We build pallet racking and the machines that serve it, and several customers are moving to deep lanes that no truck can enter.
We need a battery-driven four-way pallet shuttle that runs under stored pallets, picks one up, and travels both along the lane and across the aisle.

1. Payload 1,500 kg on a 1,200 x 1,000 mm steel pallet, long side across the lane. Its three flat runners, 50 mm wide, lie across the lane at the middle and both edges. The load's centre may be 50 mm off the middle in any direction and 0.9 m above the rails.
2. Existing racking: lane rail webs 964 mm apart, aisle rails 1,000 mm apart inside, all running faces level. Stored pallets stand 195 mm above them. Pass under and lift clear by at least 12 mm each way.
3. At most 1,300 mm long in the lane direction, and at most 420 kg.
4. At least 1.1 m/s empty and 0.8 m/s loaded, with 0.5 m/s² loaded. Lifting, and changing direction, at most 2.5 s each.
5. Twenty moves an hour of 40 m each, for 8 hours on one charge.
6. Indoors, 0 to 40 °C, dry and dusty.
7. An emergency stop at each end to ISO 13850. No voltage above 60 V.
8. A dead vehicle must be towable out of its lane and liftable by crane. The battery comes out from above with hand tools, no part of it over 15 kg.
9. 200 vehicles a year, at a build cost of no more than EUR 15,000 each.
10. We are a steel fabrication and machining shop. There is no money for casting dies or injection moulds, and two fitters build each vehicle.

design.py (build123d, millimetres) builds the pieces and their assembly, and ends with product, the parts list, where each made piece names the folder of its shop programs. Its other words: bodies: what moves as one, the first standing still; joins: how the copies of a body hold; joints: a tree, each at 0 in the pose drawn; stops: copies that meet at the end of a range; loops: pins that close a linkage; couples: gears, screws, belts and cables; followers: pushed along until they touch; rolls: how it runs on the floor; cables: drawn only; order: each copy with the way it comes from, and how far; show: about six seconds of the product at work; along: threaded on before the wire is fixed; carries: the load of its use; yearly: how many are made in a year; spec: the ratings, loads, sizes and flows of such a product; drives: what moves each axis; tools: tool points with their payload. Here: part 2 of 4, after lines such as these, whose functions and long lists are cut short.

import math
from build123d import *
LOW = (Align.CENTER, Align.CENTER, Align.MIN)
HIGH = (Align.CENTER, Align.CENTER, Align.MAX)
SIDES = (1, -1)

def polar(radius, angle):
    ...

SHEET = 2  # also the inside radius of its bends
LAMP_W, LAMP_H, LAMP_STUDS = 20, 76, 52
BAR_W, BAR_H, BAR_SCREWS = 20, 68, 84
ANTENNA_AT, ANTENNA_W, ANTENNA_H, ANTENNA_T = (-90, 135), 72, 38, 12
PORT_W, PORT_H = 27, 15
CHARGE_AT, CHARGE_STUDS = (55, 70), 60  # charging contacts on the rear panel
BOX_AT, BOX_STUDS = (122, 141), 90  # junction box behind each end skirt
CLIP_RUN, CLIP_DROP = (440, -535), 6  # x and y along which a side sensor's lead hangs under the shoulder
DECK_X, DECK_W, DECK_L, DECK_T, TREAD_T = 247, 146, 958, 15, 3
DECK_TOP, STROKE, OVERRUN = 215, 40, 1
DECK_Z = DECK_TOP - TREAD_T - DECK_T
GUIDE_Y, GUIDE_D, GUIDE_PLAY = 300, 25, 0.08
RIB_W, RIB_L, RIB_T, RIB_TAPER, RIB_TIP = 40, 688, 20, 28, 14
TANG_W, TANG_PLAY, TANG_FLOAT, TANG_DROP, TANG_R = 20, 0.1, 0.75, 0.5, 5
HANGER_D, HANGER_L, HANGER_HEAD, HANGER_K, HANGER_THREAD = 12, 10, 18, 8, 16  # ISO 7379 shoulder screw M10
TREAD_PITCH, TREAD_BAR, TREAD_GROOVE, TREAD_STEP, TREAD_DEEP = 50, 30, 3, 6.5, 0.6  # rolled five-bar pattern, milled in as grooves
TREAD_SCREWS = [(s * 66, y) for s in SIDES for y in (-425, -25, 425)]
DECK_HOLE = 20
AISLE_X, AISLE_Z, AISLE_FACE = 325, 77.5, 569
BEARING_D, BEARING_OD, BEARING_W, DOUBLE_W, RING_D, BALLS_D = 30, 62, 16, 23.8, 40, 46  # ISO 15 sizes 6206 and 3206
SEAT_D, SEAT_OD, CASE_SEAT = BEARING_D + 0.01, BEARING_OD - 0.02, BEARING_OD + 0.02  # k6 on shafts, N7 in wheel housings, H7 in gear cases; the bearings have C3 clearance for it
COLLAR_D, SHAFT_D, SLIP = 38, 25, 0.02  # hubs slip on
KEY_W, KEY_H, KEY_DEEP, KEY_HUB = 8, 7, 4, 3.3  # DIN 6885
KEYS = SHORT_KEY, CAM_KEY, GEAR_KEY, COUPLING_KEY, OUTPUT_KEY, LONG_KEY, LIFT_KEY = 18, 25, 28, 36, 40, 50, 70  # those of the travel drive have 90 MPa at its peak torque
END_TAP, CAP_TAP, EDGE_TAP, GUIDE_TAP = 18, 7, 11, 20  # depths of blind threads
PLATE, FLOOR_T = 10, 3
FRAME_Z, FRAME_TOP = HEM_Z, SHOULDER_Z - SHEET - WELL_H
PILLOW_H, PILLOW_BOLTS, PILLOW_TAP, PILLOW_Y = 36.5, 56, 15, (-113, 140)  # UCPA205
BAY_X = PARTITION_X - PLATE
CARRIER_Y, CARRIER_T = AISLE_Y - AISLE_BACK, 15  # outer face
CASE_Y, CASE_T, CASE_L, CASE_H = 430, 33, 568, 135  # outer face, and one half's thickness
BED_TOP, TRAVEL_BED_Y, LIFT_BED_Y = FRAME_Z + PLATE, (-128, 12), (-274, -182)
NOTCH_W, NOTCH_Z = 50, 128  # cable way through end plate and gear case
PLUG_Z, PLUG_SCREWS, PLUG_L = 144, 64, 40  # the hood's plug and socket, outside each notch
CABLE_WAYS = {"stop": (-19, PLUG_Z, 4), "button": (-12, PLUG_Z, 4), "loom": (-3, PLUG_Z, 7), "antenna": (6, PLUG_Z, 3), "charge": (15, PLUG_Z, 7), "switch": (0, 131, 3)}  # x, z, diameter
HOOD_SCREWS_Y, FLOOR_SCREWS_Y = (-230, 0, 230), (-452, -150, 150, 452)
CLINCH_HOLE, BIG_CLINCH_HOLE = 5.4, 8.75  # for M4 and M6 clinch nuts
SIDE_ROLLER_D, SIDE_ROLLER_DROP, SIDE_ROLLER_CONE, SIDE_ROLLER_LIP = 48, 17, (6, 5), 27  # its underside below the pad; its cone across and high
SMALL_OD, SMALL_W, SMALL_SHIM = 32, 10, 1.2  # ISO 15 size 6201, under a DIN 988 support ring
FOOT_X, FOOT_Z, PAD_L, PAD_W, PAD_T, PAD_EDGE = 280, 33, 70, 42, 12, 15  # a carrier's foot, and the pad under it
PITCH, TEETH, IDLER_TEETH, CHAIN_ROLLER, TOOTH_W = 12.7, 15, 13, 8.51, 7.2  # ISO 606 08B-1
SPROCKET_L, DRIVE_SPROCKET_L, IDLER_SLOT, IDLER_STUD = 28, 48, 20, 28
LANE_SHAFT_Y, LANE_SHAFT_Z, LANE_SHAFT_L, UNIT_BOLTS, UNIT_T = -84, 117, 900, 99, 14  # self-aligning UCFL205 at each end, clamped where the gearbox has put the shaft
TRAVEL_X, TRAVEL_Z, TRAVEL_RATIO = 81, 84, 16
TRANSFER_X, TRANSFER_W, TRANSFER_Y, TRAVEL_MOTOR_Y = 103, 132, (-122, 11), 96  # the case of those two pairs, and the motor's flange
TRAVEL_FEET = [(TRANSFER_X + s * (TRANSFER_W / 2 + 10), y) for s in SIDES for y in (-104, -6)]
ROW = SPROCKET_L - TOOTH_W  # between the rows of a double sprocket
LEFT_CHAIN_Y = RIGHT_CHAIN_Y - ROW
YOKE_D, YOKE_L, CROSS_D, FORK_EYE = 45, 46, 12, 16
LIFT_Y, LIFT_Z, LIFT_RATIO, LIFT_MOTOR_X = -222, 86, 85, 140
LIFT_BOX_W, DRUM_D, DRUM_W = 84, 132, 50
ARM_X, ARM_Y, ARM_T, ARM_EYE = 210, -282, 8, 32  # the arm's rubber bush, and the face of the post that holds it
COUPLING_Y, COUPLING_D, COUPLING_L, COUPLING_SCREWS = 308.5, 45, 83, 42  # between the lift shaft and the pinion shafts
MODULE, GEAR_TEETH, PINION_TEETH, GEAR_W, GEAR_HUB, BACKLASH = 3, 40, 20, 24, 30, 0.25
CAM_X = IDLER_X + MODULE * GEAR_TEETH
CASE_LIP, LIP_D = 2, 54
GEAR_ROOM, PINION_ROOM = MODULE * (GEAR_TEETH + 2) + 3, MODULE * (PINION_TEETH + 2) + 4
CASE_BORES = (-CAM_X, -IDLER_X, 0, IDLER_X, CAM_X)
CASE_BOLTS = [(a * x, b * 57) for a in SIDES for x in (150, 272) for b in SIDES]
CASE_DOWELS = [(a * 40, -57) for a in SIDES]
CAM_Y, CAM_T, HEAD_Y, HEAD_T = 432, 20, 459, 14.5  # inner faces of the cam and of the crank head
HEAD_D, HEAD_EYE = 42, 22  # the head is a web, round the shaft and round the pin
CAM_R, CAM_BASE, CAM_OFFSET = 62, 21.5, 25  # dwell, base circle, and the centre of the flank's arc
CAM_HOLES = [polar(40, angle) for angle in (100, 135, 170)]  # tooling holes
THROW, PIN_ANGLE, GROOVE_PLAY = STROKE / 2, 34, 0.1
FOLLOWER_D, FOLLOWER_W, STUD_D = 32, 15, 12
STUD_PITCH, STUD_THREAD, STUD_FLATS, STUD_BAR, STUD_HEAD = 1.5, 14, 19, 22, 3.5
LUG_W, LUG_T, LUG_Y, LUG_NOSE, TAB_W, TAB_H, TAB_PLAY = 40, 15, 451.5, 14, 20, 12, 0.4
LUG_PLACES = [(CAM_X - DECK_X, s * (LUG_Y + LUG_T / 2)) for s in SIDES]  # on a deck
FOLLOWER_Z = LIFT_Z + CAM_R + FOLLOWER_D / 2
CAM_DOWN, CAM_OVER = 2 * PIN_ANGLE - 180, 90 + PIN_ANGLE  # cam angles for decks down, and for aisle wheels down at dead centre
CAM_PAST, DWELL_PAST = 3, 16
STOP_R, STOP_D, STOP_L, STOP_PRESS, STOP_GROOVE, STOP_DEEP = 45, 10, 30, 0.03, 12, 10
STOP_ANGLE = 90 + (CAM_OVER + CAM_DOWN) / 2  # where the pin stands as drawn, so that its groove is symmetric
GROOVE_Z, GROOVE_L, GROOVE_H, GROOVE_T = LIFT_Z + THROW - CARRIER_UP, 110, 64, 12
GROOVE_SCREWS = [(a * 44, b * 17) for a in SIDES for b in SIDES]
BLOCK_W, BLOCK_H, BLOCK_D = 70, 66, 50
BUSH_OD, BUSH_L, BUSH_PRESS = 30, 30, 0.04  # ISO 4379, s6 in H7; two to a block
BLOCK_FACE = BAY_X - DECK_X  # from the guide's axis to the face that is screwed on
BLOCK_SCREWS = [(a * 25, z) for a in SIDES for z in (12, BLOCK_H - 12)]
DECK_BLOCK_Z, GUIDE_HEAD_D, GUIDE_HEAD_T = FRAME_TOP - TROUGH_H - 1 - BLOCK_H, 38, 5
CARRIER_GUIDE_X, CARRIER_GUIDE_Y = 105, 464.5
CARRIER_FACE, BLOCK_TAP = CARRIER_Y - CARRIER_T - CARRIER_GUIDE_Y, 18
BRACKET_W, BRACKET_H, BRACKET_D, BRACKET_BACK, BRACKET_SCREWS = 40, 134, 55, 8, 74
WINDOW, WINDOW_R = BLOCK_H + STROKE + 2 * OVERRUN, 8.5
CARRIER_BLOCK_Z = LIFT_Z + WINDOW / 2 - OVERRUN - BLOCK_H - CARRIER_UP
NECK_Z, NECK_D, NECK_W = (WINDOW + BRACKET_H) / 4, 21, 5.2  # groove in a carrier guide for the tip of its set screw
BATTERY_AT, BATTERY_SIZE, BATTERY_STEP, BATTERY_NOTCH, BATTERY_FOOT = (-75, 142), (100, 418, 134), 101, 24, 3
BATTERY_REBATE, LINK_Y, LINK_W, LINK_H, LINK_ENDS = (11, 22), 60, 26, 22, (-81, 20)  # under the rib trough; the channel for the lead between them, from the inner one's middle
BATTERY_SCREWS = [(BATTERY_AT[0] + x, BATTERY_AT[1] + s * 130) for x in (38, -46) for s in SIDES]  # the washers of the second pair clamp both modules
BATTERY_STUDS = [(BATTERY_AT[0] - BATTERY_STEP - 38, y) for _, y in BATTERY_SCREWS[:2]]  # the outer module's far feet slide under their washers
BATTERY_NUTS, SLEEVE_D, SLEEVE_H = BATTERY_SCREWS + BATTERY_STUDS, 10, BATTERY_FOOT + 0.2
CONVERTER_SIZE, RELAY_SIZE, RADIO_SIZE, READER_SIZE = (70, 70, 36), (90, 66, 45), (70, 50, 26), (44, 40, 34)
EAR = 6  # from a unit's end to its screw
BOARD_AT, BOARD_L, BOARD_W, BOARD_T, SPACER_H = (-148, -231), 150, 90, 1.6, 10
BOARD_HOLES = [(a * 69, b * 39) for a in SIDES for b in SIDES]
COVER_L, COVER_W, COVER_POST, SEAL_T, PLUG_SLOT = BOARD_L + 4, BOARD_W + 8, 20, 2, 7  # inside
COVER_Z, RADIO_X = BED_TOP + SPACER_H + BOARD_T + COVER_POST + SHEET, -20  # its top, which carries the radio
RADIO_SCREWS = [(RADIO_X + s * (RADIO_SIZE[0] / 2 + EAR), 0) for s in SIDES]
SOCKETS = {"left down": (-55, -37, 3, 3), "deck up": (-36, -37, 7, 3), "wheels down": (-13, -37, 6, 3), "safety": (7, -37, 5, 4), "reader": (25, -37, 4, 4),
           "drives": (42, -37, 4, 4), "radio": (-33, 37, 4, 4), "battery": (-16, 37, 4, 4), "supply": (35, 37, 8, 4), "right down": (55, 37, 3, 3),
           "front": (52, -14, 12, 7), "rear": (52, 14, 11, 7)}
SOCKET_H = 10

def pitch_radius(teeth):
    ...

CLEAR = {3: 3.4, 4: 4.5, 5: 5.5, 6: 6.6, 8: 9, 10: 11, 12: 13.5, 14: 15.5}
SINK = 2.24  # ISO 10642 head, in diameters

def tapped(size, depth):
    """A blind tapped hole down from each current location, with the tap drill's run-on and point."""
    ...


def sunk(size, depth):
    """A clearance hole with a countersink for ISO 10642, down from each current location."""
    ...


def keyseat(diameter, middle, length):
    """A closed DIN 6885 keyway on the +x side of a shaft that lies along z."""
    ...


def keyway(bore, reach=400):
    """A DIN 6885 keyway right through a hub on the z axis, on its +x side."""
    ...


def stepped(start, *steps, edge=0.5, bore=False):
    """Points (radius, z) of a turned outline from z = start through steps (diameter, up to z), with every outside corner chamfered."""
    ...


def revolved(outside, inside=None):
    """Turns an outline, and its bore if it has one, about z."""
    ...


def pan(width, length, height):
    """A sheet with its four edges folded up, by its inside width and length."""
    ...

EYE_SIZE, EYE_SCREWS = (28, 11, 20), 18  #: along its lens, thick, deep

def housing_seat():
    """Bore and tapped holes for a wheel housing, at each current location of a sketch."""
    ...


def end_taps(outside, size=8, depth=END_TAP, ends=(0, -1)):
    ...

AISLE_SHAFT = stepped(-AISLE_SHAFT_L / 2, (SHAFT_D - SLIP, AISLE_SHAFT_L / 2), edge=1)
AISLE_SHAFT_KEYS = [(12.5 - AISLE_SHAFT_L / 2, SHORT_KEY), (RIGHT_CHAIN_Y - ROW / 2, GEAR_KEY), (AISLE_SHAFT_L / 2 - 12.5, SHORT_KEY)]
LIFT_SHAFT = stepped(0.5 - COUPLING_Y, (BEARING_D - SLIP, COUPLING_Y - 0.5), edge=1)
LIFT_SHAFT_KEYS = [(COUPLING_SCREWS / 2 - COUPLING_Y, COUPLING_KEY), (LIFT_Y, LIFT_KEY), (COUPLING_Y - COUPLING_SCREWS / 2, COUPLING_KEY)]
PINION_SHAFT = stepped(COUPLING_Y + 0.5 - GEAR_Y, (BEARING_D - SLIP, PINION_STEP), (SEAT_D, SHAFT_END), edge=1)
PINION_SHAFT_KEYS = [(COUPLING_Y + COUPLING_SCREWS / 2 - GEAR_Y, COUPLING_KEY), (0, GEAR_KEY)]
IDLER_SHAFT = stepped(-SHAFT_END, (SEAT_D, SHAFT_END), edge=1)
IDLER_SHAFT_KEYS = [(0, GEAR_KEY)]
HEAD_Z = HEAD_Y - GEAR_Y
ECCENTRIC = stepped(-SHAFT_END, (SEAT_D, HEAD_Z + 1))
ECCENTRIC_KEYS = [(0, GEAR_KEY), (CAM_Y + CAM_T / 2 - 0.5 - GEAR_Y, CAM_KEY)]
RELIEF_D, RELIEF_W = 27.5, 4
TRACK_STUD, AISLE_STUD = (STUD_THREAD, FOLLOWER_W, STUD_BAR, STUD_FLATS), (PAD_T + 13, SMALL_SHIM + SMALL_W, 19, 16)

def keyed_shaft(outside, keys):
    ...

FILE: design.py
def make_aisle_shaft():
    with BuildPart() as shaft:
        keyed_shaft(AISLE_SHAFT, AISLE_SHAFT_KEYS)
    return shaft.part


def make_lift_shaft():
    with BuildPart() as shaft:
        keyed_shaft(LIFT_SHAFT, LIFT_SHAFT_KEYS)
    return shaft.part


def make_pinion_shaft():
    with BuildPart() as shaft:
        keyed_shaft(PINION_SHAFT, PINION_SHAFT_KEYS)
    return shaft.part


def make_idler_shaft():
    with BuildPart() as shaft:
        keyed_shaft(IDLER_SHAFT, IDLER_SHAFT_KEYS)
    return shaft.part


def make_eccentric_shaft():
    with BuildPart() as shaft:
        keyed_shaft(ECCENTRIC, ECCENTRIC_KEYS)
        with BuildSketch(Plane.XY.offset(HEAD_Z)):
            flank = math.degrees(math.acos((HEAD_D - HEAD_EYE) / 2 / THROW))
            (x0, y0), (x1, y1) = polar(HEAD_D / 2, flank), polar(HEAD_EYE / 2, flank)
            Circle(HEAD_D / 2)
            Polygon((x0, -y0), (THROW + x1, -y1), (THROW + x1, y1), (x0, y0), align=None)
            with Locations((THROW, 0)):
                Circle(HEAD_EYE / 2)
        extrude(amount=HEAD_T)
        with Locations((0, 0, HEAD_Z)):
            Cylinder(SEAT_D, RELIEF_W, align=HIGH, mode=Mode.SUBTRACT)
            Cylinder(RELIEF_D / 2, RELIEF_W, align=HIGH)
        end_taps(ECCENTRIC, ends=(0,))
        with Locations((THROW, 0, HEAD_Z + HEAD_T)):
            Hole(STUD_D / 2, HEAD_T)  # M12 x 1.5 for the roller stud
    return shaft.part


def hexagon(flats, mode=Mode.ADD):
    RegularPolygon(flats / 2, 6, major_radius=False, mode=mode)


def stud_outline(behind, before, bar):
    return stepped(-behind, (STUD_D - SLIP, before), edge=1)[:2] + [((STUD_D - SLIP) / 2, before), (bar / 2, before), (bar / 2, before + STUD_HEAD)]


def roller_stud(behind, before, bar, flats):
    with BuildPart() as stud:
        revolved(stud_outline(behind, before, bar))
        with BuildSketch(Plane.XY.offset(before)):
            Circle(flats)
            hexagon(flats, Mode.SUBTRACT)
        extrude(amount=STUD_HEAD, mode=Mode.SUBTRACT)
    return stud.part


def make_roller_stud():
    """It clamps a track roller's inner ring to a crank or a deck's lug, whose face is z = 0."""
    return roller_stud(*TRACK_STUD)


def make_aisle_roller_stud():
    """It clamps a guide roller's bearing under its pad, whose underside is z = 0."""
    return roller_stud(*AISLE_STUD)


SIDE_ROLLER_OUTSIDE = [(SIDE_ROLLER_D / 2 - SIDE_ROLLER_CONE[0], -SIDE_ROLLER_DROP), (SIDE_ROLLER_D / 2, SIDE_ROLLER_CONE[1] - SIDE_ROLLER_DROP),
                       *stepped(-SIDE_ROLLER_DROP, (SIDE_ROLLER_D, -SMALL_SHIM))[2:]]
SIDE_ROLLER_BORE = stepped(-SIDE_ROLLER_DROP, (SIDE_ROLLER_LIP, -SMALL_SHIM - SMALL_W), (SMALL_OD - 0.02, -SMALL_SHIM), bore=True)


def make_aisle_roller():
    """z = 0 is the pad's underside. The lip under the bearing takes the cone's thrust."""
    with BuildPart() as roller:
        revolved(SIDE_ROLLER_OUTSIDE, SIDE_ROLLER_BORE)
    return roller.part


# ======== Lift
GEAR_BORE = stepped(-GEAR_HUB / 2, (BEARING_D, GEAR_HUB / 2), bore=True)
SPACER_D, SPACER_L, SHIM_D, SHIM_L = HEAD_D, HEAD_Y - CAM_Y - CAM_T, 39.6, CAM_Y - CASE_Y + CASE_LIP


def ring_outlines(diameter, length):
    return stepped(0, (diameter, length)), stepped(0, (BEARING_D + 0.3, length), bore=True)


def gear_blank(teeth):
    return stepped(-GEAR_HUB / 2, (COLLAR_D, -GEAR_W / 2), (MODULE * (teeth + 2), GEAR_W / 2), (COLLAR_D, GEAR_HUB / 2))


def tooth_gap(teeth):
    """One gap of a 20 degree involute gear, centred on +x."""
    pressure = math.radians(20)
    pitch, base = MODULE * teeth / 2, MODULE * teeth / 2 * math.cos(pressure)
    root, form, tip = pitch - 1.25 * MODULE, max(base, pitch - 0.85 * MODULE), pitch + MODULE + 0.5

    def half_angle(radius):
        turn = math.acos(base / radius)
        return math.degrees((math.pi * MODULE / 2 + BACKLASH) / (2 * pitch) + math.tan(turn) - turn - math.tan(pressure) + pressure)

    flank = [polar(r, half_angle(r)) for r in (form + (tip - form) * (k / 5) ** 1.5 for k in range(6))]
    floor = polar(root, half_angle(form) * 0.3)
    knee = polar(root + (form - root) * 0.3, half_angle(form) * 0.8)
    with BuildSketch() as gap:
        with BuildLine():
            for s in SIDES:
                Spline(*[(x, s * y) for x, y in flank])
                ThreePointArc(*[(x, s * y) for x, y in (floor, knee, flank[0])])
            for x, y in (floor, flank[-1]):
                Line((x, y), (x, -y))
        make_face()
    return gap.sketch


def spur_gear(teeth):
    gap = tooth_gap(teeth)
    with BuildPart() as gear:
        revolved(gear_blank(teeth), GEAR_BORE)
        with BuildSketch():
            with PolarLocations(0, teeth):
                add(gap)
        extrude(amount=GEAR_W / 2, both=True, mode=Mode.SUBTRACT)
        keyway(BEARING_D)
    return gear.part


def make_gear():
    return spur_gear(GEAR_TEETH)


def make_pinion():
    return spur_gear(PINION_TEETH)


def make_cam_spacer():
    with BuildPart() as spacer:
        revolved(*ring_outlines(SPACER_D, SPACER_L))
        keyway(BEARING_D)  # the cam's key reaches under it
    return spacer.part


def make_cam_shim():
    with BuildPart() as shim:
        revolved(*ring_outlines(SHIM_D, SHIM_L))
        keyway(BEARING_D)
    return shim.part


def stop_groove():
    """About a cam's axis; the pin's play in it adds to its sweep."""
    half = (CAM_OVER - CAM_DOWN) / 2 + CAM_PAST - math.degrees((STOP_GROOVE - STOP_D) / 2 / STOP_R)
    with BuildSketch() as groove:
        with BuildLine(mode=Mode.PRIVATE) as path:
            CenterArc((0, 0), STOP_R, 90 - half, 2 * half)
        SlotArc(path.wire(), STOP_GROOVE)
    return groove.sketch


def make_gear_case():
    """One half. z runs from the outer face to the joint face."""
    floor, groove = CASE_LIP + BEARING_W, stop_groove()
    with BuildPart() as case:
        with BuildSketch():
            RectangleRounded(CASE_L, CASE_H, 6)
            with Locations((0, CASE_H / 2)):
                RectangleRounded(NOTCH_W, 2 * (LIFT_Z + CASE_H / 2 - NOTCH_Z), 11, mode=Mode.SUBTRACT)
            with Locations(*CASE_BOLTS):
                Circle(CLEAR[8] / 2, mode=Mode.SUBTRACT)
            with Locations(*CASE_DOWELS):
                Circle(8 / 2, mode=Mode.SUBTRACT)
            with GridLocations(2 * CARRIER_GUIDE_X, BRACKET_SCREWS, 2, 2):
                Circle(8 / 2, mode=Mode.SUBTRACT)
        extrude(amount=CASE_T)
        with BuildSketch(Plane.XY.offset(floor)) as room:
            Rectangle(2 * CAM_X, PINION_ROOM)
            with Locations(*[(x, 0) for x in CASE_BORES if x]):
                Circle(GEAR_ROOM / 2)
            fillet([v for v in room.vertices() if abs(v.Y) > 1], 4)
        extrude(amount=CASE_T, mode=Mode.SUBTRACT)
        with Locations(*[(x, 0, floor) for x in CASE_BORES]):
            CounterBoreHole(LIP_D / 2, CASE_SEAT / 2, BEARING_W)
        chamfer([e for e in case.edges().filter_by(GeomType.CIRCLE).filter_by_position(Axis.Z, floor, floor) if abs(e.radius - CASE_SEAT / 2) < 0.01], 0.5)
        with BuildSketch():
            with Locations(*[(s * CAM_X, 0) for s in SIDES]):
                add(groove)
        extrude(amount=STOP_DEEP, mode=Mode.SUBTRACT)
        with Locations(*[Plane((s * PLUG_SCREWS / 2, PLUG_Z - LIFT_Z, 0), z_dir=(0, 0, -1)) for s in SIDES]):
            tapped(4, EDGE_TAP)
    return case.part


def make_cam():
    """The pin roller lies on +x. An eccentric flank raises the deck; the dwell holds it up while the wheels change."""
    top = 90 - PIN_ANGLE
    centre, flank = Vector(polar(CAM_OFFSET, top)), CAM_R - CAM_OFFSET
    low = top - math.degrees(math.acos((CAM_BASE**2 + CAM_OFFSET**2 - flank**2) / (2 * CAM_BASE * CAM_OFFSET)))
    end = top + CAM_OVER + DWELL_PAST
    back = end + math.degrees(math.acos(CAM_BASE / CAM_R))
    with BuildPart() as cam:
        with BuildSketch() as outline:
            with BuildLine():
                ThreePointArc(polar(CAM_BASE, low), centre + Vector(polar(flank, top - 60)), polar(CAM_R, top))
                CenterArc((0, 0), CAM_R, top, end - top)
                Line(polar(CAM_R, end), polar(CAM_BASE, back))
                CenterArc((0, 0), CAM_BASE, back, low + 360 - back)
            make_face()
            fillet(outline.vertices().sort_by_distance(polar(CAM_R, end))[0], 3)
            fillet(outline.vertices().sort_by_distance(polar(CAM_BASE, low))[0], 10)
            Circle(BEARING_D / 2, mode=Mode.SUBTRACT)
            with Locations(*CAM_HOLES):
                Circle(CLEAR[6] / 2, mode=Mode.SUBTRACT)
            with Locations(polar(STOP_R, STOP_ANGLE - PIN_ANGLE)):
                Circle((STOP_D - STOP_PRESS) / 2, mode=Mode.SUBTRACT)
        extrude(amount=CAM_T)
        keyway(BEARING_D)
    return cam.part


def make_groove_plate():
    """A Scotch yoke: the pin roller passes over the top while the decks move, and presses the wheels down at the bottom."""
    with BuildPart() as plate:
        with BuildSketch():
            RectangleRounded(GROOVE_L, GROOVE_H, 6)
            with Locations(*GROOVE_SCREWS):
                Circle(CLEAR[8] / 2, mode=Mode.SUBTRACT)
            SlotCenterToCenter(2 * THROW + 2, FOLLOWER_D + GROOVE_PLAY, mode=Mode.SUBTRACT)
        extrude(amount=GROOVE_T)
    return plate.part


def make_carrier():
    half = [(234, 52), (246, 60), (FOOT_X, 60), (FOOT_X, FOOT_Z), (378, FOOT_Z), (378, 123), (290, 123), (270, 140), (66, 140), (46, 108)]
    with BuildPart() as carrier:
        with BuildSketch() as outline:
            Polygon(*half, *[(-x, z) for x, z in half[::-1]], align=None)
            fillet(outline.vertices(), 10)
            for s in SIDES:
                with Locations((s * AISLE_X, AISLE_Z)):
                    housing_seat()
                with Locations((s * CAM_X, GROOVE_Z)):
                    SlotCenterToCenter(2 * THROW + 2, FOLLOWER_D + 3, mode=Mode.SUBTRACT)  # for the head of the roller stud
                with Locations(*[(s * CAM_X + x, GROOVE_Z + z) for x, z in GROOVE_SCREWS]):
                    Circle(8 / 2, mode=Mode.SUBTRACT)
                with Locations(*[(s * CARRIER_GUIDE_X + x, CARRIER_BLOCK_Z + z) for x, z in BLOCK_SCREWS]):
                    Circle(CLEAR[8] / 2, mode=Mode.SUBTRACT)
        extrude(amount=CARRIER_T)
    return carrier.part


def make_roller_pad():
    """The stud of an aisle guide roller stands at the origin; +x runs along the carrier, +y under its foot."""
    with BuildPart() as pad:
        with BuildSketch():
            with Locations((PAD_L / 2 - PAD_EDGE, PAD_W / 2 - PAD_EDGE)):
                RectangleRounded(PAD_L, PAD_W, 6)
            Circle(STUD_D / 2, mode=Mode.SUBTRACT)
        extrude(amount=PAD_T)
    return pad.part


def bushed_block(face):
    """The bushes lie along z; the face on +x is screwed on."""
    with Locations((face, 0, 0)):
        Box(face + BLOCK_D - BLOCK_FACE, BLOCK_W, BLOCK_H, align=(Align.MAX, Align.CENTER, Align.MIN))
    with Locations(Plane.XY.offset(BLOCK_H), Plane.YX):
        CounterSinkHole(BUSH_OD / 2, BUSH_OD / 2 + 0.5, counter_sink_angle=90)


def make_guide_block():
    with BuildPart() as block:
        bushed_block(BLOCK_FACE)
        with Locations(*[Plane((BLOCK_FACE - BLOCK_D, y, z), z_dir=(-1, 0, 0)) for y, z in BLOCK_SCREWS]):
            CounterBoreHole(CLEAR[8] / 2, 7, 9)
    return block.part


def make_carrier_block():
    with BuildPart() as block:
        bushed_block(CARRIER_FACE)
        with Locations(*[Plane((CARRIER_FACE, y, z), z_dir=(1, 0, 0)) for y, z in BLOCK_SCREWS]):
            tapped(8, BLOCK_TAP)
    return block.part


def make_guide_bracket():
    """x runs out from the gear case, y up."""
    with BuildPart() as bracket:
        with BuildSketch():
            Rectangle(BRACKET_D, BRACKET_H, align=(Align.MIN, Align.CENTER))
            with Locations((BRACKET_BACK, 0)):
                RectangleRounded(2 * BRACKET_D, WINDOW, WINDOW_R, align=(Align.MIN, Align.CENTER), mode=Mode.SUBTRACT)
        extrude(amount=BRACKET_W / 2, both=True)
        with Locations(Plane((CARRIER_GUIDE_Y - CASE_Y, BRACKET_H / 2, 0), z_dir=(0, 1, 0))):
            CounterSinkHole(GUIDE_D / 2, GUIDE_D / 2 + 0.5, counter_sink_angle=90)
        with Locations(*[Plane((BRACKET_BACK, s * BRACKET_SCREWS / 2, 0), z_dir=(1, 0, 0)) for s in SIDES]):
            sunk(8, BRACKET_BACK)
        with Locations(Plane((BRACKET_D, NECK_Z, 0), z_dir=(1, 0, 0))):
            Hole(5 / 2, GUIDE_D / 2)  # M5 set screw
    return bracket.part


CARRIER_GUIDE = stepped(-BRACKET_H / 2, (GUIDE_D - GUIDE_PLAY, BRACKET_H / 2), edge=1)
DECK_GUIDE_HEAD = DECK_BLOCK_Z - OVERRUN - DECK_Z
DECK_GUIDE = stepped(DECK_GUIDE_HEAD - GUIDE_HEAD_T, (GUIDE_HEAD_D, DECK_GUIDE_HEAD), (GUIDE_D - GUIDE_PLAY, -TANG_DROP), edge=1)


def make_carrier_guide():
    with BuildPart() as guide:
        revolved(CARRIER_GUIDE)
        with Locations((0, 0, NECK_Z)):
            Cylinder(GUIDE_D, NECK_W, mode=Mode.SUBTRACT)
            Cylinder(NECK_D / 2, NECK_W)
    return guide.part


def make_deck_guide():
    """The four guides are also the lifting points: with the shoulder screws out, long eye bolts M10 go into them, and their heads carry the frame."""
    with BuildPart() as guide:
        revolved(DECK_GUIDE)
        with Locations(*[(s * (TANG_W + GUIDE_D) / 2, 0, -TANG_DROP) for s in SIDES]):
            Box(GUIDE_D, GUIDE_D, RIB_T, align=HIGH, mode=Mode.SUBTRACT)
        end_taps(DECK_GUIDE, 10, GUIDE_TAP, ends=(-1,))
    return guide.part


# ======== Decks
def make_deck_plate():
    with BuildPart() as plate:
        with BuildSketch():
            RectangleRounded(DECK_W, DECK_L, 3)
            with Locations(*[(BAY_X + PLATE / 2 - DECK_X, y) for y in HOOD_SCREWS_Y]):
                Circle(7, mode=Mode.SUBTRACT)  # room for the hood's screw heads
            with Locations(*LUG_PLACES):
                Rectangle(TAB_W + TAB_PLAY, LUG_T + TAB_PLAY, mode=Mode.SUBTRACT)
        extrude(amount=DECK_T)
        with Locations(*[(x, y, DECK_T) for x, y in TREAD_SCREWS]):
            tapped(3, CAP_TAP)
        with Locations(*[(0, s * GUIDE_Y, DECK_T) for s in SIDES]):
            CounterBoreHole(CLEAR[HANGER_D] / 2, DECK_HOLE / 2, DECK_T + TANG_DROP - HANGER_L)
    return plate.part


def make_deck_rib():  # its ends taper, which eases the welds round them
    end = [(RIB_W / 2, RIB_L / 2 - RIB_TAPER), (RIB_TIP / 2, RIB_L / 2), (-RIB_TIP / 2, RIB_L / 2), (-RIB_W / 2, RIB_L / 2 - RIB_TAPER)]
    with BuildPart() as rib:
        with BuildSketch() as outline:
            Polygon(*end, *[(-x, -y) for x, y in end], align=None)
            fillet(outline.vertices(), 6)
            with GridLocations(0, 2 * GUIDE_Y, 1, 2):
                RectangleRounded(TANG_W + TANG_PLAY, GUIDE_D + 2 * TANG_FLOAT, TANG_R, mode=Mode.SUBTRACT)
        extrude(amount=RIB_T)
    return rib.part


def make_roller_lug():
    with BuildPart() as lug:
        with BuildSketch() as outline:
            top = DECK_Z - FOLLOWER_Z
            Polygon((2 - LUG_NOSE, -LUG_NOSE), (LUG_NOSE - 2, -LUG_NOSE), (LUG_W / 2, top), (-LUG_W / 2, top), align=None)
            fillet(outline.vertices().group_by(Axis.Y)[0], LUG_NOSE - 1)
            with Locations((0, top)):
                Rectangle(TAB_W, TAB_H, align=(Align.CENTER, Align.MIN))
            Circle(STUD_D / 2, mode=Mode.SUBTRACT)  # M12 x 1.5
        extrude(amount=LUG_T)
    return lug.part


TREAD_CELLS = [(x * TREAD_PITCH / 2, y * TREAD_PITCH / 2, 45 if x % 2 else -45) for x in range(-2, 3) for y in range(-18, 19)
               if (x + y) % 2 == 0 and (x, abs(y) * TREAD_PITCH / 2) != (0, GUIDE_Y)]


def make_tread_plate():
    with BuildPart() as plate:
        with BuildSketch():
            RectangleRounded(DECK_W, DECK_L, 3)
            with GridLocations(0, 2 * GUIDE_Y, 1, 2):
                Circle(DECK_HOLE / 2, mode=Mode.SUBTRACT)
        extrude(amount=TREAD_T)
        with Locations(*[(x, y, TREAD_T) for x, y in TREAD_SCREWS]):
            sunk(3, TREAD_T)
        with BuildSketch(Plane.XY.offset(TREAD_T)):
            with Locations(*[Location((x, y), turn) for x, y, turn in TREAD_CELLS]):
                with GridLocations(0, TREAD_STEP, 1, 5):
                    SlotOverall(TREAD_BAR, TREAD_GROOVE)
        extrude(amount=-TREAD_DEEP, mode=Mode.SUBTRACT)
    return plate.part


def make_controller_board():
    with BuildPart() as board:
        with BuildSketch():
            Rectangle(BOARD_L, BOARD_W)
            with Locations(*BOARD_HOLES):
                Circle(3.2 / 2, mode=Mode.SUBTRACT)
        extrude(amount=BOARD_T)
    return board.part


def make_board_cover():
    """It lies on its roof, so y is the board's -y. The walls meet at the corners, which are sealed."""
    height = COVER_Z - BED_TOP - 0.1
    with BuildPart() as cover:
        pan(COVER_L, COVER_W, height)
        for across, along, turn in ((COVER_L, COVER_W, 0), (COVER_W, COVER_L, 90)):
            with Locations((0, 0, height)), PolarLocations((across + SHEET) / 2, 2, turn):
                Box(SHEET, along - 0.6, height - 3 * SHEET, align=HIGH)
        with BuildSketch():
            for x, y, ways, _ in SOCKETS.values():
                with Locations((x, -y)):
                    RectangleRounded(2.5 * ways + 3, PLUG_SLOT, 1)
            for places, diameter in ((BOARD_HOLES, CLEAR[3]), (RADIO_SCREWS, CLINCH_HOLE)):
                with Locations(*places):
                    Circle(diameter / 2)
        extrude(amount=SHEET, mode=Mode.SUBTRACT)
    return cover.part

def make_cover_seal():
    """A knife cut at each hole lets the plug through before the cover is lowered, and closes behind it; the cuts aren't drawn"""
    with BuildPart() as seal:
        with BuildSketch():
            RectangleRounded(BOARD_L, BOARD_W + 4, 4)
            with Locations((RADIO_X, 0)):
                RectangleRounded(RADIO_SIZE[0] + 4 * EAR + 2, RADIO_SIZE[1] + 2, 2, mode=Mode.SUBTRACT)
            for x, y, diameter in [*((x, y, 7) for x, y in BOARD_HOLES), *((x, y, lead) for x, y, _, lead in SOCKETS.values())]:
                with Locations((x, y)):
                    Circle(diameter / 2, mode=Mode.SUBTRACT)
        extrude(amount=SEAL_T)
    return seal.part


# ======== Bought parts, modelled simply
def make_screw(standard, size, length):
    """Socket screws: the face that bears, or the top of a countersunk or set screw, is on z = 0, the shank points down."""
    shank = [(0.4 * size, -length), (size / 2, 0.1 * size - length)]
    cap = {3: 5.5, 4: 7, 6: 10, 8: 13, 10: 16, 14: 21}.get(size, 0) / 2
    dome = {3: 5.7, 4: 7.6, 5: 9.5, 6: 10.5}.get(size, 0) / 2
    head, key = {"ISO4762": ([(size / 2, 0), (cap, 0), (cap, 0.9 * size), (cap - 0.1 * size, size)], 0.8),
                 "ISO7380": ([(size / 2, 0), (dome, 0), (dome, 0.08 * size), (0.8 * dome, 0.35 * size), (0.42 * size, 0.55 * size)], 0.62),
                 "ISO10642": ([(size / 2, (1 - SINK) * size / 2), (SINK * size / 2, 0)], 0.62),
                 "ISO4026": ([(size / 2, 0)], 0.5)}[standard]
    with BuildPart() as screw:
        revolved(shank + head)
        with BuildSketch(Plane.XY.offset(head[-1][1])):
            hexagon(key * size)
        extrude(amount=-0.4 * size, mode=Mode.SUBTRACT)
    return screw.part


def make_bolt(size, length, flats, height):
    with BuildPart() as bolt:
        revolved([(0.4 * size, -length), (size / 2, 0.1 * size - length), (size / 2, 0)])
        with BuildSketch():
            hexagon(flats)
        extrude(amount=height)
    return bolt.part


def make_nut(size, flats, height, collar=0):
    """A lock nut has a collar for its nylon ring."""
    with BuildPart() as nut:
        with BuildSketch():
            hexagon(flats)
        extrude(amount=height)
        if collar:
            Cylinder(0.46 * flats, collar, align=LOW)
        Hole(size / 2)
    return nut.part


def make_round(start, *steps, bore=0, edge=0):
    """Rings, bushes, pins and studs: steps (diameter, up to z) from z = start."""
    outside = [point for (diameter, end), begin in zip(steps, [start, *(z for _, z in steps)]) for point in ((diameter / 2, begin), (diameter / 2, end))]
    with BuildPart() as ring:
        revolved(stepped(start, *steps, edge=edge) if edge else outside, [(bore / 2, start), (bore / 2, steps[-1][1])])
    return ring.part


def make_bearing_ring(width, inner, diameters=(BEARING_D, RING_D, BALLS_D, BEARING_OD)):
    """The balls are drawn as one band on the inner ring, which runs in the outer ring's groove."""
    gap, (bore, ring_d, balls_d, outside) = 0 if inner else 0.1, diameters
    land, balls, seal = ring_d / 2 + gap, balls_d / 2 + gap, min(4, width / 4) - gap
    race = [(land, 0), (land, seal), (balls, seal), (balls, width - seal), (land, width - seal), (land, width)]
    with BuildPart() as ring:
        revolved(*((race, [(bore / 2, 0), (bore / 2, width)]) if inner else (stepped(0, (outside, width)), race)))
    return ring.part


def make_standoff(length):
    """Its stud points down from z = 0; its top is tapped."""
    with BuildPart() as standoff:
        with BuildSketch():
            hexagon(5.5)
        extrude(amount=length)
        Cylinder(3 / 2, STANDOFF_STUD, align=HIGH)
        with Locations((0, 0, length)):
            Hole(3 / 2, STANDOFF_STUD)
    return standoff.part


SMALL_BEARING, STANDOFF_STUD = (STUD_D, 20, 24, SMALL_OD), 6
EXTERNAL_CIRCLIP_T = 1.5  # ring thickness
EXTERNAL_CIRCLIP_LUG = 5  # height of the lugs, across the ring
EXTERNAL_CIRCLIP_B = 3.5  # ring's width opposite the gap
EXTERNAL_CIRCLIP_HOLE = 2  # plier holes
EXTERNAL_CIRCLIP_WIDE = 4  # width of a lug, along the ring
EXTERNAL_CIRCLIP_GROOVE = 28.6  # groove diameter
EXTERNAL_CIRCLIP_GAP = 4.2  # gap between the lugs, fitted


def make_external_circlip_ring():
    inner = EXTERNAL_CIRCLIP_GROOVE / 2  # it sits on the groove's floor
    across = EXTERNAL_CIRCLIP_GAP / 2 + EXTERNAL_CIRCLIP_WIDE / 2  # from the middle to a plier hole
    with BuildPart() as ring:
        with BuildSketch() as flat:
            with Locations((0, 0.2 * EXTERNAL_CIRCLIP_B)):
                Circle(inner + 0.8 * EXTERNAL_CIRCLIP_B)  # off centre: the ring thins towards its lugs
            with Locations((-across, -0.6 * inner), (across, -0.6 * inner)):
                Rectangle(EXTERNAL_CIRCLIP_WIDE, inner + EXTERNAL_CIRCLIP_LUG, align=(Align.CENTER, Align.MAX))
            Circle(inner + EXTERNAL_CIRCLIP_LUG, mode=Mode.INTERSECT)
            Circle(inner, mode=Mode.SUBTRACT)
            Rectangle(EXTERNAL_CIRCLIP_GAP, inner + 2 * EXTERNAL_CIRCLIP_LUG, align=(Align.CENTER, Align.MAX), mode=Mode.SUBTRACT)
            fillet(flat.vertices(), 0.15 * EXTERNAL_CIRCLIP_B)
            down = math.sqrt((inner + EXTERNAL_CIRCLIP_LUG - EXTERNAL_CIRCLIP_HOLE) ** 2 - across**2)
            with Locations((-across, -down), (across, -down)):
                Circle(EXTERNAL_CIRCLIP_HOLE / 2, mode=Mode.SUBTRACT)  # for the pliers
        extrude(amount=EXTERNAL_CIRCLIP_T)
    return ring.part


def make_key(length):
    with BuildPart() as key:
        with BuildSketch():
            SlotOverall(length, KEY_W)
        extrude(amount=KEY_H)
    return key.part


def set_screw_hole(bore, z):
    with Locations(Plane((bore / 2 + 20, 0, z), z_dir=(1, 0, 0))):
        Hole(6 / 2, 20)


def sprocket_teeth(teeth):
    """ISO 606 tooth form, with a gap on +x."""
    pitch, seat, step = pitch_radius(teeth), 0.51 * CHAIN_ROLLER, 360 / teeth
    end = Vector(pitch, 0) + Vector(polar(seat, 122))
    tip = Vector(polar(pitch + 0.2 * PITCH, 0.45 * step))
    with BuildSketch() as plate:
        with BuildLine():
            for k in range(teeth):
                a, b, c, d, e = (p.rotate(Axis.Z, k * step) for p in (Vector(tip.X, -tip.Y), Vector(end.X, -end.Y), Vector(pitch - seat, 0), end, tip))
                Line(a, b)
                ThreePointArc(b, c, d)
                Polyline(d, e, Vector(tip.X, -tip.Y).rotate(Axis.Z, (k + 1) * step))
        make_face()
    return plate.sketch


def make_sprocket(rows, bore=SHAFT_D, hub=45, length=SPROCKET_L):
    """The first row of teeth is at z = 0, the hub runs up from it."""
    teeth = sprocket_teeth(TEETH)
    with BuildPart() as sprocket:
        Cylinder(hub / 2, length, align=LOW)
        for row in range(rows):
            extrude(Pos(0, 0, row * ROW) * teeth, amount=TOOTH_W, dir=(0, 0, 1))
        Hole(bore / 2)
        keyway(bore)
        if rows == 1:
            set_screw_hole(bore, length / 2)
    return sprocket.part


def make_coupling():
    """Its set screws stand on -y, square to the keyway."""
    with BuildPart() as coupling:
        revolved(stepped(-COUPLING_L / 2, (COUPLING_D, COUPLING_L / 2)), stepped(-COUPLING_L / 2, (BEARING_D, COUPLING_L / 2), bore=True))
        keyway(BEARING_D)
        with Locations(*[Plane((0, -COUPLING_D / 2, s * COUPLING_SCREWS / 2), z_dir=(0, -1, 0)) for s in SIDES]):
            Hole(6 / 2, 10)
    return coupling.part


def make_shoulder_screw():
    """The shoulder's end lies on z = 0, the thread points down."""
    with BuildPart() as screw:
        revolved(stepped(-HANGER_THREAD, (10, -3), (7.9, 0), (HANGER_D, HANGER_L), (HANGER_HEAD, HANGER_L + HANGER_K), edge=0.3))
        with BuildSketch(Plane.XY.offset(HANGER_L + HANGER_K)):
            hexagon(6)
        extrude(amount=-5, mode=Mode.SUBTRACT)
    return screw.part


def make_grease_nipple():
    with BuildPart() as nipple:
        revolved([(3.4, -5.5), (4, -4.9), (4, 0), (3, 0), (3, 3), (2.45, 4.4), (2.45, 5.8), (3.25, 6.8), (3.25, 7.9), (1.6, 10.5)])
        with BuildSketch():
            hexagon(9)
        extrude(amount=3)
    return nipple.part


def make_idler(count, hub):
    teeth = sprocket_teeth(count)
    with BuildPart() as idler:
        extrude(teeth, amount=TOOTH_W / 2, both=True)
        Cylinder(hub / 2, 11)
        Hole(15.1 / 2)
    return idler.part


def make_idler_stud(stand_off):
    return make_round(-IDLER_STUD, (12, 0), (22, stand_off - 5.6), (15, stand_off + 5.6), (20, stand_off + 8))


def make_chain(pins):
    """Inner links with their rollers, outer links outside them."""
    links = [Location((p + q) / 2, (0, 0, math.degrees(math.atan2(q.Y - p.Y, q.X - p.X)))) for p, q in zip(pins, pins[1:] + pins[:1])]
    with BuildPart() as inner:
        for z in (3.9, -5.65):
            with BuildSketch(Plane.XY.offset(z)):
                SlotCenterToCenter(PITCH, 11.8)
            extrude(amount=1.75)
        with GridLocations(PITCH, 0, 2, 1):
            Cylinder(CHAIN_ROLLER / 2, 7.8)
    with BuildPart() as outer:
        for z in (5.65, -7.25):
            with BuildSketch(Plane.XY.offset(z)):
                SlotCenterToCenter(PITCH, 10.6)
            extrude(amount=1.6)
    with BuildPart() as chain:
        for shape, places in ((inner.part, links[::2]), (outer.part, links[1::2])):
            with Locations(*places):
                add(shape)
    return chain.part


def make_insert():
    """The inner ring of a UC205 insert, about its balls, with its grub screw on +x."""
    with BuildPart() as ring:
        revolved(stepped(-14.3, (34, 19.8)), stepped(-14.3, (SHAFT_D, 19.8), bore=True))
        set_screw_hole(SHAFT_D, 14.8)
    return ring.part


def make_flange_unit():
    with BuildPart() as unit:
        with BuildSketch():
            Polygon((-55, -14), (-13, -31), (13, -31), (55, -14), (55, 14), (13, 31), (-13, 31), (-55, 14), align=None)
            with GridLocations(UNIT_BOLTS, 0, 2, 1):
                Circle(15.5)
                Circle(8, mode=Mode.SUBTRACT)
        extrude(amount=UNIT_T)
        Cylinder(34, 27, align=LOW)
        Hole(34.2 / 2)
    return unit.part


def make_pillow_block():
    """The base is on -x."""
    with BuildPart() as block:
        Cylinder(35, 20)
        with Locations((-PILLOW_H, 0)):
            Box(22, 84, 38, align=(Align.MIN, Align.CENTER, Align.CENTER))
        with Locations((0, 0, -20), (0, 0, 20)):
            Cylinder(20, 20, mode=Mode.SUBTRACT)
        Hole(34.2 / 2)
        with Locations(*[Plane((-PILLOW_H, s * PILLOW_BOLTS / 2, 0), z_dir=(-1, 0, 0)) for s in SIDES]):
            Hole(10 / 2, PILLOW_TAP)
    return block.part


def fork():
    """A cardan fork below the origin, with its eyes along x."""
    with BuildSketch(Plane.YZ) as ears:
        with Locations((0, -10)):
            SlotCenterToCenter(20, 20, rotation=90)
        Circle(CROSS_D / 2 + 0.03, mode=Mode.SUBTRACT)
    extrude(ears.sketch, amount=20, both=True)
    Box(26, 30, 60, mode=Mode.SUBTRACT)
    with Locations((0, 0, -16)):
        Cylinder(YOKE_D / 2, 14.1, align=HIGH)


def make_cardan_hub():
    with BuildPart() as hub:
        fork()
        with Locations((0, 0, -YOKE_L)):
            Cylinder(YOKE_D / 2, 20, align=LOW)
            Cylinder(SHAFT_D / 2, 26, align=LOW, mode=Mode.SUBTRACT)
            keyway(SHAFT_D, 52)
        set_screw_hole(SHAFT_D, 12.5 - YOKE_L)
    return hub.part


def make_cardan_cross():
    with BuildPart() as cross:
        Box(25.8, 14, 14)
        Box(14, 25.8, 14)
        Cylinder(CROSS_D / 2, 40, rotation=(90, 0, 0))
        Cylinder(CROSS_D / 2, 40, rotation=(0, 90, 0))
    return cross.part


def make_cardan_tube():
    with BuildPart() as tube:
        fork()
        with Locations((0, 0, -30)):
            Cylinder(17, 110, align=HIGH)
            Box(20.1, 20.1, 110, align=HIGH, mode=Mode.SUBTRACT)
    return tube.part


def make_cardan_bar():
    with BuildPart() as bar:
        fork()
        with Locations((0, 0, -30)):
            Box(20, 20, 110, align=HIGH)
    return bar.part


# Servo motors stand on their flange at z = 0, with the shaft down: frame, length, pilot, bolt circle, screw,
# and on their +x side the plugs for power and brake and for the encoder: y, z, radius
TRAVEL_MOTOR, LIFT_MOTOR = (110, 220, 95, 130, 8, [(-22, 108, 13), (-22, 175, 8)]), (80, 132, 70, 90, 6, [(0, 40, 11), (0, 66, 8)])
MOTOR_SHAFT, MOTOR_PLUG_H = 19, 16


def motor_bolts(motor):
    return [polar(motor[3] / 2, 45 + 90 * k) for k in range(4)]


def make_stator(motor):
    frame, length, pilot, circle, screw, plugs = motor
    with BuildPart() as stator:
        with BuildSketch():
            RectangleRounded(frame, frame, 5)
        extrude(amount=length)
        with Locations(*[(x, y, 10) for x, y in motor_bolts(motor)]):
            Box(2 * screw + 4, 2 * screw + 4, length, align=LOW, mode=Mode.SUBTRACT)
            Hole(CLEAR[screw] / 2)
        Cylinder(pilot / 2, 3, align=HIGH)
        Cylinder(MOTOR_SHAFT / 2 + 0.05, 2 * length - 20, mode=Mode.SUBTRACT)
        with Locations((0, 0, 19.9)):
            Cylinder(frame / 4 + 0.5, length / 2 + 0.2, align=LOW, mode=Mode.SUBTRACT)
        for y, z, radius in plugs:
            with Locations(Plane((frame / 2, y, z), z_dir=(1, 0, 0))):
                Cylinder(radius, MOTOR_PLUG_H, align=LOW)
    return stator.part


def make_rotor(motor):
    frame, length = motor[:2]
    with BuildPart() as rotor:
        revolved(stepped(-35, (MOTOR_SHAFT, 20), (frame / 2, 20 + length / 2), (MOTOR_SHAFT, length - 12)))
        with Locations((MOTOR_SHAFT / 2, 0, -20)):
            Box(5, 6, 25)  # its key
    return rotor.part


def make_gearbox_input(reach):
    """From the motor's flange down to the gearing, which isn't drawn."""
    with BuildPart() as hub:
        revolved(stepped(-reach, (16, -38), (38, -28), (34, -5)))
        Cylinder(MOTOR_SHAFT / 2, 36, align=HIGH, mode=Mode.SUBTRACT)
        with Locations((MOTOR_SHAFT / 2, 0, 0)):
            Box(5.6, 6, 36, align=HIGH, mode=Mode.SUBTRACT)
    return hub.part


def make_hollow_output(bore, length):
    with BuildPart() as sleeve:
        revolved(stepped(-length / 2, (bore + 13, -10), (bore + 16, 10), (bore + 13, length / 2)), stepped(-length / 2, (bore, length / 2), bore=True))
        keyway(bore)
    return sleeve.part


def motor_seat(place, motor, reach):
    """The recess, tapped holes and input bore of a gearbox's motor face."""
    with Locations(place):
        Hole(motor[2] / 2, 4)
        Hole(34.2 / 2, 38.1)
        Hole(16.2 / 2, reach)
        with Locations((0, 0, -33)):
            Cylinder(38.2 / 2, 10.2, mode=Mode.SUBTRACT)
        with Locations(*motor_bolts(motor)):
            Hole(motor[4] / 2, 18)


TRAVEL_FACE = Plane((TRAVEL_X, TRAVEL_MOTOR_Y, TRAVEL_Z), x_dir=(1, 0, 0), z_dir=(0, 1, 0)).location
LIFT_FACE = Plane((LIFT_MOTOR_X, LIFT_Y, LIFT_Z), x_dir=(0, 0, 1), z_dir=(1, 0, 0)).location
TRAVEL_REACH, LIFT_REACH, GEARBOX_FOOT, THROUGH_D = 50, LIFT_MOTOR_X - (BEARING_D + 16) / 2 - 1, 12, 26
TRAVEL_OUT = TRANSFER_Y[0] - LEFT_CHAIN_Y + TOOTH_W / 2  # from the case to the far face of the drive sprocket
OUTPUT_SEAT = (TRAVEL_OUT - DRIVE_SPROCKET_L / 2, OUTPUT_KEY)


def make_travel_gearbox():
    (front, back), frame = TRANSFER_Y, TRAVEL_MOTOR[0]
    with BuildPart() as case:
        with Locations((TRANSFER_X, front, BED_TOP)):
            Box(TRANSFER_W, back - front, FRAME_TOP - BED_TOP, align=(Align.CENTER, Align.MIN, Align.MIN))
        fillet(case.edges().filter_by(Axis.Y).group_by(Axis.Z)[-1], 6)
        with Locations((TRANSFER_X, (TRAVEL_FEET[0][1] + TRAVEL_FEET[1][1]) / 2, BED_TOP)):
            Box(TRANSFER_W + 37, 116, GEARBOX_FOOT, align=LOW)
        with Locations(TRAVEL_FACE):
            Cylinder(frame / 2 - 1, TRAVEL_MOTOR_Y - back, align=HIGH)
            Box(frame, frame, 20, align=HIGH)
        with Locations(*[(x, y, BED_TOP + GEARBOX_FOOT) for x, y in TRAVEL_FEET]):
            Hole(CLEAR[8] / 2, GEARBOX_FOOT)
        with Locations(Plane((TRANSFER_X, LANE_SHAFT_Y, LANE_SHAFT_Z), z_dir=(1, 0, 0))):
            Hole((SHAFT_D + 13.2) / 2)
            Cylinder((SHAFT_D + 16.2) / 2, 20.2, mode=Mode.SUBTRACT)
        motor_seat(TRAVEL_FACE, TRAVEL_MOTOR, TRAVEL_REACH + 1)
        with Locations(Plane((TRAVEL_X, front, TRAVEL_Z), z_dir=(0, -1, 0))):
            Hole((THROUGH_D + 0.2) / 2, TRAVEL_MOTOR_Y - front - TRAVEL_REACH)
            Hole(36.2 / 2, 10)
            with Locations((0, 0, -10)):
                Cylinder(42.2 / 2, 10.2, mode=Mode.SUBTRACT)
    return case.part


def make_aisle_output():
    """z = 0 is the gearbox's front face."""
    with BuildPart() as shaft:
        revolved(stepped(TRANSFER_Y[0] - TRAVEL_MOTOR_Y + TRAVEL_REACH + 0.5, (THROUGH_D, -15), (42, -5), (36, TRAVEL_OUT - DRIVE_SPROCKET_L), (BEARING_D - SLIP, TRAVEL_OUT - 1)))
        keyseat(BEARING_D, *OUTPUT_SEAT)
        with Locations((0, 0, TRAVEL_OUT - 1)):
            Hole(8 / 2, END_TAP)
    return shaft.part


def make_lift_gearbox():
    """With its torque arm, whose rubber bush has a tapped core."""
    front, frame = Plane((0, LIFT_Y - LIFT_BOX_W / 2, LIFT_Z), x_dir=(1, 0, 0), z_dir=(0, -1, 0)), LIFT_MOTOR[0]
    with BuildPart() as case:
        with BuildSketch(front):
            Circle(46)
            Polygon((0, -40), (ARM_X, -ARM_EYE / 2 + 2), (ARM_X, ARM_EYE / 2 - 2), (0, 40), align=None)
            Circle(COUPLING_D / 2 + 3, mode=Mode.SUBTRACT)
        extrude(amount=ARM_T)
        with Locations(Plane((ARM_X, ARM_Y, LIFT_Z), z_dir=(0, -1, 0))):
            Cylinder(10, 2, align=HIGH)
            with Locations((0, 0, -2)):
                Cylinder(ARM_EYE / 2, front.origin.Y - ARM_Y - 2, align=HIGH)
            Hole(10 / 2, END_TAP)
        with Locations(LIFT_FACE):
            Cylinder(frame / 2 - 0.5, LIFT_MOTOR_X - 30, align=HIGH)
            Box(frame, frame, 20, align=HIGH)
        with Locations(Plane((0, LIFT_Y, LIFT_Z), z_dir=(0, 1, 0))):
            Cylinder(50, LIFT_BOX_W)
            Cylinder(DRUM_D / 2, DRUM_W)
            Hole((BEARING_D + 13.2) / 2)
            Cylinder((BEARING_D + 16.2) / 2, 20.2, mode=Mode.SUBTRACT)
        motor_seat(LIFT_FACE, LIFT_MOTOR, LIFT_MOTOR_X)
    return case.part


PLUG_R, PLUG_H = 8, 8
PLUGS = {"Servo drive": [(x, y) for x in (-54, -18, 18, 54) for y in (-22, 22)], "Contactor": [(-14, 8), (14, 8), (0, -13)], "Fuse": [(-22, 0), (22, 0)],
         "Safety relay": [(x, y) for x in (-30, 0, 30) for y in (-16, 16)], "Code reader": [(0, 0)], "Converter": [(-20, 0), (20, 0)], "Radio": [(-22, 0), (0, 0), (22, 0)]}


def make_unit(name, size):
    """An electrical unit on a base with two ears, and its plugs on top."""
    length, width, height = size
    with BuildPart() as unit:
        Box(length, width, height, align=LOW)
        fillet(unit.edges().filter_by(Axis.Z), 4)
        Box(length + 4 * EAR, width / 2, 3, align=LOW)
        with GridLocations(length + 2 * EAR, 0, 2, 1):
            Hole(CLEAR[4] / 2)
        with Locations(*[(x, y, height) for x, y in PLUGS[name]]):
            Cylinder(PLUG_R, PLUG_H, align=LOW)
    return unit.part


BATTERY_PLUGS = {"plus": (193, 102), "auxiliary": (179, 118), "charge": (58, 104), "minus": (-78, 94), "data": (-182, 104)}  # y and z on the inner module's right face


def make_battery(inner):
    """Each module stands on four feet in notches. The inner one has the outputs, the outer one only a lead that plugs into it."""
    (width, length, height), shift = BATTERY_SIZE, 0 if inner else BATTERY_STEP
    holes, studs = ([(x + shift - BATTERY_AT[0], y - BATTERY_AT[1]) for x, y in places] for places in (BATTERY_SCREWS, BATTERY_STUDS))
    with BuildPart() as pack:
        Box(*BATTERY_SIZE, align=LOW)
        fillet(pack.edges().filter_by(Axis.Z), 4)
        with Locations(*[(x, y, BATTERY_FOOT) for x, y in holes]):
            Box(BATTERY_NOTCH, BATTERY_NOTCH, height, align=LOW, mode=Mode.SUBTRACT)
        with Locations((LINK_ENDS[0] + shift, LINK_Y, height)):
            Box(LINK_ENDS[1] - LINK_ENDS[0], LINK_W, LINK_H, align=(Align.MIN, Align.CENTER, Align.MAX), mode=Mode.SUBTRACT)
        with Locations(*[(0, s * 170, height) for s in SIDES]):
            Box(60, 24, 16, align=HIGH, mode=Mode.SUBTRACT)  # grips
        if inner:
            with Locations(*holes):
                Hole(CLEAR[6] / 2)
            with Locations(Plane((LINK_ENDS[1], LINK_Y, height - LINK_H / 2), z_dir=(-1, 0, 0)), *[Plane((width / 2, *at), z_dir=(1, 0, 0)) for at in BATTERY_PLUGS.values()]):
                Cylinder(9, 5, align=LOW)
        else:
            with Locations(*[(x, y, BATTERY_FOOT) for x, y in studs]):
                Box(BATTERY_NOTCH, BATTERY_NOTCH, 12, align=LOW, mode=Mode.SUBTRACT)
            with BuildSketch():
                with Locations(*[(x - BATTERY_NOTCH / 2, y) for x, y in studs]):
                    SlotCenterToCenter(BATTERY_NOTCH, SLEEVE_D + 0.4)
            extrude(amount=BATTERY_FOOT, mode=Mode.SUBTRACT)
            with Locations((-width / 2, 0, height)):
                Box(2 * BATTERY_REBATE[0], length, BATTERY_REBATE[1], align=HIGH, mode=Mode.SUBTRACT)
    return pack.part


PLUG_W, PLUG_T, PLUG_NOSE, PLUG_SEAT, PLUG_CATCH = 50, 19, 14, 4, 9  # z = 0 lies on the gear case; the latches catch in the socket's end walls


def make_hood_socket():
    with BuildPart() as socket:
        Box(PLUG_SCREWS + 12, PLUG_T - 5, 3, align=LOW)
        Box(PLUG_W, PLUG_T, PLUG_NOSE, align=LOW)
        with GridLocations(PLUG_SCREWS, 0, 2, 1):
            Hole(CLEAR[4] / 2)
        with Locations((0, 0, PLUG_SEAT)):
            Box(PLUG_W - 4, PLUG_T - 4, PLUG_NOSE, align=LOW, mode=Mode.SUBTRACT)
            Box(PLUG_W, 8.4, PLUG_CATCH - PLUG_SEAT, align=LOW, mode=Mode.SUBTRACT)
    return socket.part


def make_hood_plug():
    nose = PLUG_W / 2 - 2.1
    with BuildPart() as plug:
        with Locations((0, 0, PLUG_NOSE)):
            Box(PLUG_W, PLUG_T, PLUG_L - PLUG_NOSE, align=LOW)
            Box(2 * nose, PLUG_T - 4.2, PLUG_NOSE - PLUG_SEAT - 0.2, align=HIGH)
        with BuildSketch(Plane.XZ):
            Polygon((-nose, PLUG_SEAT + 0.5), (nose, PLUG_SEAT + 0.5), (nose + 0.6, PLUG_CATCH), (-nose - 0.6, PLUG_CATCH), align=None)
        extrude(amount=4, both=True)
    return plug.part


def make_cable_clip():
    """It sticks to z = 0; the lead runs along x."""
    with BuildPart() as clip:
        Box(14, 14, 1.5, align=HIGH)
        Box(6, 7, CLIP_DROP + 3, align=HIGH)
        with Locations(Plane((0, 0, -CLIP_DROP), z_dir=(1, 0, 0))):
            Hole(4.2 / 2)
    return clip.part


def make_cable_entry():
    """It fills an end plate's notch and keeps the cables that pass to the hood off its edges."""
    with BuildPart() as entry:
        with BuildSketch() as outline:
            with Locations((0, FRAME_TOP)):
                Rectangle(NOTCH_W, FRAME_TOP - NOTCH_Z, align=(Align.CENTER, Align.MAX))
            fillet(outline.vertices().group_by(Axis.Y)[0], 8)
            for x, z, diameter in CABLE_WAYS.values():
                with Locations((x, z)):
                    Circle(diameter / 2 + 0.1, mode=Mode.SUBTRACT)
        extrude(amount=PLATE)
    return entry.part


def make_socket(ways):
    with BuildPart() as socket:
        Box(2.5 * ways + 2.4, 5.75, 7, align=LOW)
        Box(2.5 * ways + 0.8, 4.1, SOCKET_H, align=LOW)
    return socket.part


# Fittings on the hood: z = 0 is the sheet's outer face, z points out
def make_lamp():
    with BuildPart() as lamp:
        with BuildSketch():
            RectangleRounded(LAMP_W, LAMP_H, 8)
        extrude(amount=4)
        fillet(lamp.edges().group_by(Axis.Z)[-1], 3)
        Cylinder(3.8, 6, align=HIGH)
        with GridLocations(0, LAMP_STUDS, 1, 2):
            Cylinder(4 / 2, 9, align=HIGH)
    return lamp.part


def make_charge_bar():
    with BuildPart() as bar:
        with BuildSketch():
            RectangleRounded(BAR_W - 0.6, BAR_H - 0.6, 2)
        extrude(amount=-SHEET)
        with Locations((0, 0, -SHEET)):
            Box(BAR_W + 4, BAR_SCREWS + 10, 12, align=HIGH)
            with GridLocations(0, BAR_SCREWS, 1, 2):
                Hole(3 / 2, 8)
        with GridLocations(0, 12, 1, 5):
            Box(9, 7, 0.6, align=HIGH, mode=Mode.SUBTRACT)
    return bar.part


def make_antenna():
    with BuildPart() as antenna:
        with BuildSketch():
            RectangleRounded(ANTENNA_W, ANTENNA_H, 11)
        extrude(amount=ANTENNA_T)
        fillet(antenna.edges().group_by(Axis.Z)[-1], 3)
        Cylinder(12 / 2, 12, align=HIGH)
    return antenna.part


BUTTON_BACK = 36


def make_button(thread, bezel, high, face):
    with BuildPart() as button:
        revolved([(8, -BUTTON_BACK), (8, -14), (thread / 2, -14), (thread / 2, 0), (bezel / 2, 0), (bezel / 2, high - 1.5), (bezel / 2 - 1.5, high)])
        with Locations((0, 0, high)):
            Hole(face / 2 + 0.1, high + 3)
    return button.part


def make_key_barrel():
    with BuildPart() as barrel:
        revolved(stepped(-3, (14, 5), edge=1))
        with Locations((0, 0, 5)):
            Box(9, 2, 6, align=HIGH, mode=Mode.SUBTRACT)
    return barrel.part


def make_range_sensor(sheet):
    """It snaps into a window: the barbs catch behind the sheet."""
    with BuildPart() as sensor:
        with BuildSketch():
            RectangleRounded(PORT_W + 4, PORT_H + 4, 3)
        extrude(amount=1.5)
        Box(PORT_W - 0.2, PORT_H - 0.2, 18, align=HIGH)
        with BuildSketch(Plane.XZ):
            Polygon((-PORT_W / 2 - 0.5, -sheet), (-PORT_W / 2 + 0.1, -sheet - 5), (PORT_W / 2 - 0.1, -sheet - 5), (PORT_W / 2 + 0.5, -sheet), align=None)
        extrude(amount=4, both=True)
        with Locations((0, 0, 1.5)):
            Box(PORT_W - 4, PORT_H - 4, 3, align=HIGH, mode=Mode.SUBTRACT)
    return sensor.part


def make_eye():
    """Its back is on z = 0 and its lens looks along z."""
    with BuildPart() as eye:
        Box(*EYE_SIZE, align=LOW)
        with Locations(*[Plane((s * EYE_SCREWS / 2, 0, 5), z_dir=(0, 1, 0)) for s in SIDES]):
            Hole(3 / 2)
        with Locations(*[(s * 5, 0, EYE_SIZE[2]) for s in SIDES]):
            Hole(3.5, 0.6)
    return eye.part


def make_charge_contacts():
    with BuildPart() as block:
        Box(CHARGE_STUDS + 20, 40, 3, align=LOW)
        with GridLocations(38, 0, 2, 1):
            Box(30, 32, 4, align=LOW)
        Cylinder(6.5, 10, align=HIGH)
        with GridLocations(CHARGE_STUDS, 0, 2, 1):
            Cylinder(4 / 2, 9, align=HIGH)
    return block.part


BOX_H = 16


def make_junction_box():
    """z = 0 lies on the skirt's inner face, z points in."""
    with BuildPart() as box:
        Box(BOX_STUDS - 18, 24, BOX_H, align=LOW)
        Box(BOX_STUDS + 14, 18, 3, align=LOW)
        with GridLocations(BOX_STUDS, 0, 2, 1):
            Hole(3)
    return box.part


PALLET_W, PALLET_L, PALLET_H, TUBE_W, TUBE_H, RUNNER_H, LABEL_W, SLATS = 1200, 1000, 150, 50, 25, 18, 500, 9


def make_pallet():
    """It stands centred, on all three runners: driving under it, the shuttle finds both its edges with the upward sensors and stops midway, within 5."""
    rows = (-(PALLET_L - TUBE_W) / 2, 0, (PALLET_L - TUBE_W) / 2)
    with BuildPart() as pallet:
        with Locations(*[(0, y, 0) for y in rows]):
            Box(PALLET_W, TUBE_W, RUNNER_H, align=LOW)
            with Locations(*[(s * (x - TUBE_H) / 2, 0, 0) for s in SIDES for x in (PALLET_W, LABEL_W)]):
                Box(TUBE_H, TUBE_W, PALLET_H - TUBE_H, align=LOW)
        with Locations((0, 0, PALLET_H)):
            with GridLocations((PALLET_W - TUBE_W) / (SLATS - 1), 0, SLATS, 1):
                Box(TUBE_W, PALLET_L, TUBE_H, align=HIGH)
            with GridLocations(0, PALLET_L - TUBE_W, 1, 2):
                Box(PALLET_W, TUBE_W, TUBE_H, align=HIGH)
            with Locations((0, 0, -TUBE_H)):
                Box(PALLET_W, TUBE_W, 4, align=HIGH)
        with GridLocations(0, PALLET_L - 2, 1, 2):
            Box(LABEL_W, 2, PALLET_H, align=LOW)
    return pallet.part


# ======== Where each copy goes, what it moves with, and in which order
X, Y, Z = Vector(1, 0, 0), Vector(0, 1, 0), Vector(0, 0, 1)
PLACES, BODIES, JOINS, JOINTS, COUPLES, LOOPS, FOLLOWERS, STOPS, ORDER = {}, {"frame": []}, [], [], [], [], [], [], []
ENDS = {"front": -1, "rear": 1}
HANDS = {"right": 1, "left": -1}
FLIP = Rot(180, 0, 0)  # turns z round and keeps x
CLEAR_UP = 200


def frame(origin, z, x=None):
    return Plane(origin, x_dir=x, z_dir=z).location


def on_y(x, y, z, way, angle=0):
    """z along the lane, x at an angle as seen from the front."""
    return frame((x, y, z), way * Y, (polar(1, angle)[0], 0, polar(1, angle)[1]))


def on_x(x, y, z, way, angle=0):
    """z along the aisle, x at an angle as seen from the right."""
    return frame((x, y, z), way * X, (0, *polar(1, angle)))


def up(z):
    return Pos(0, 0, z)
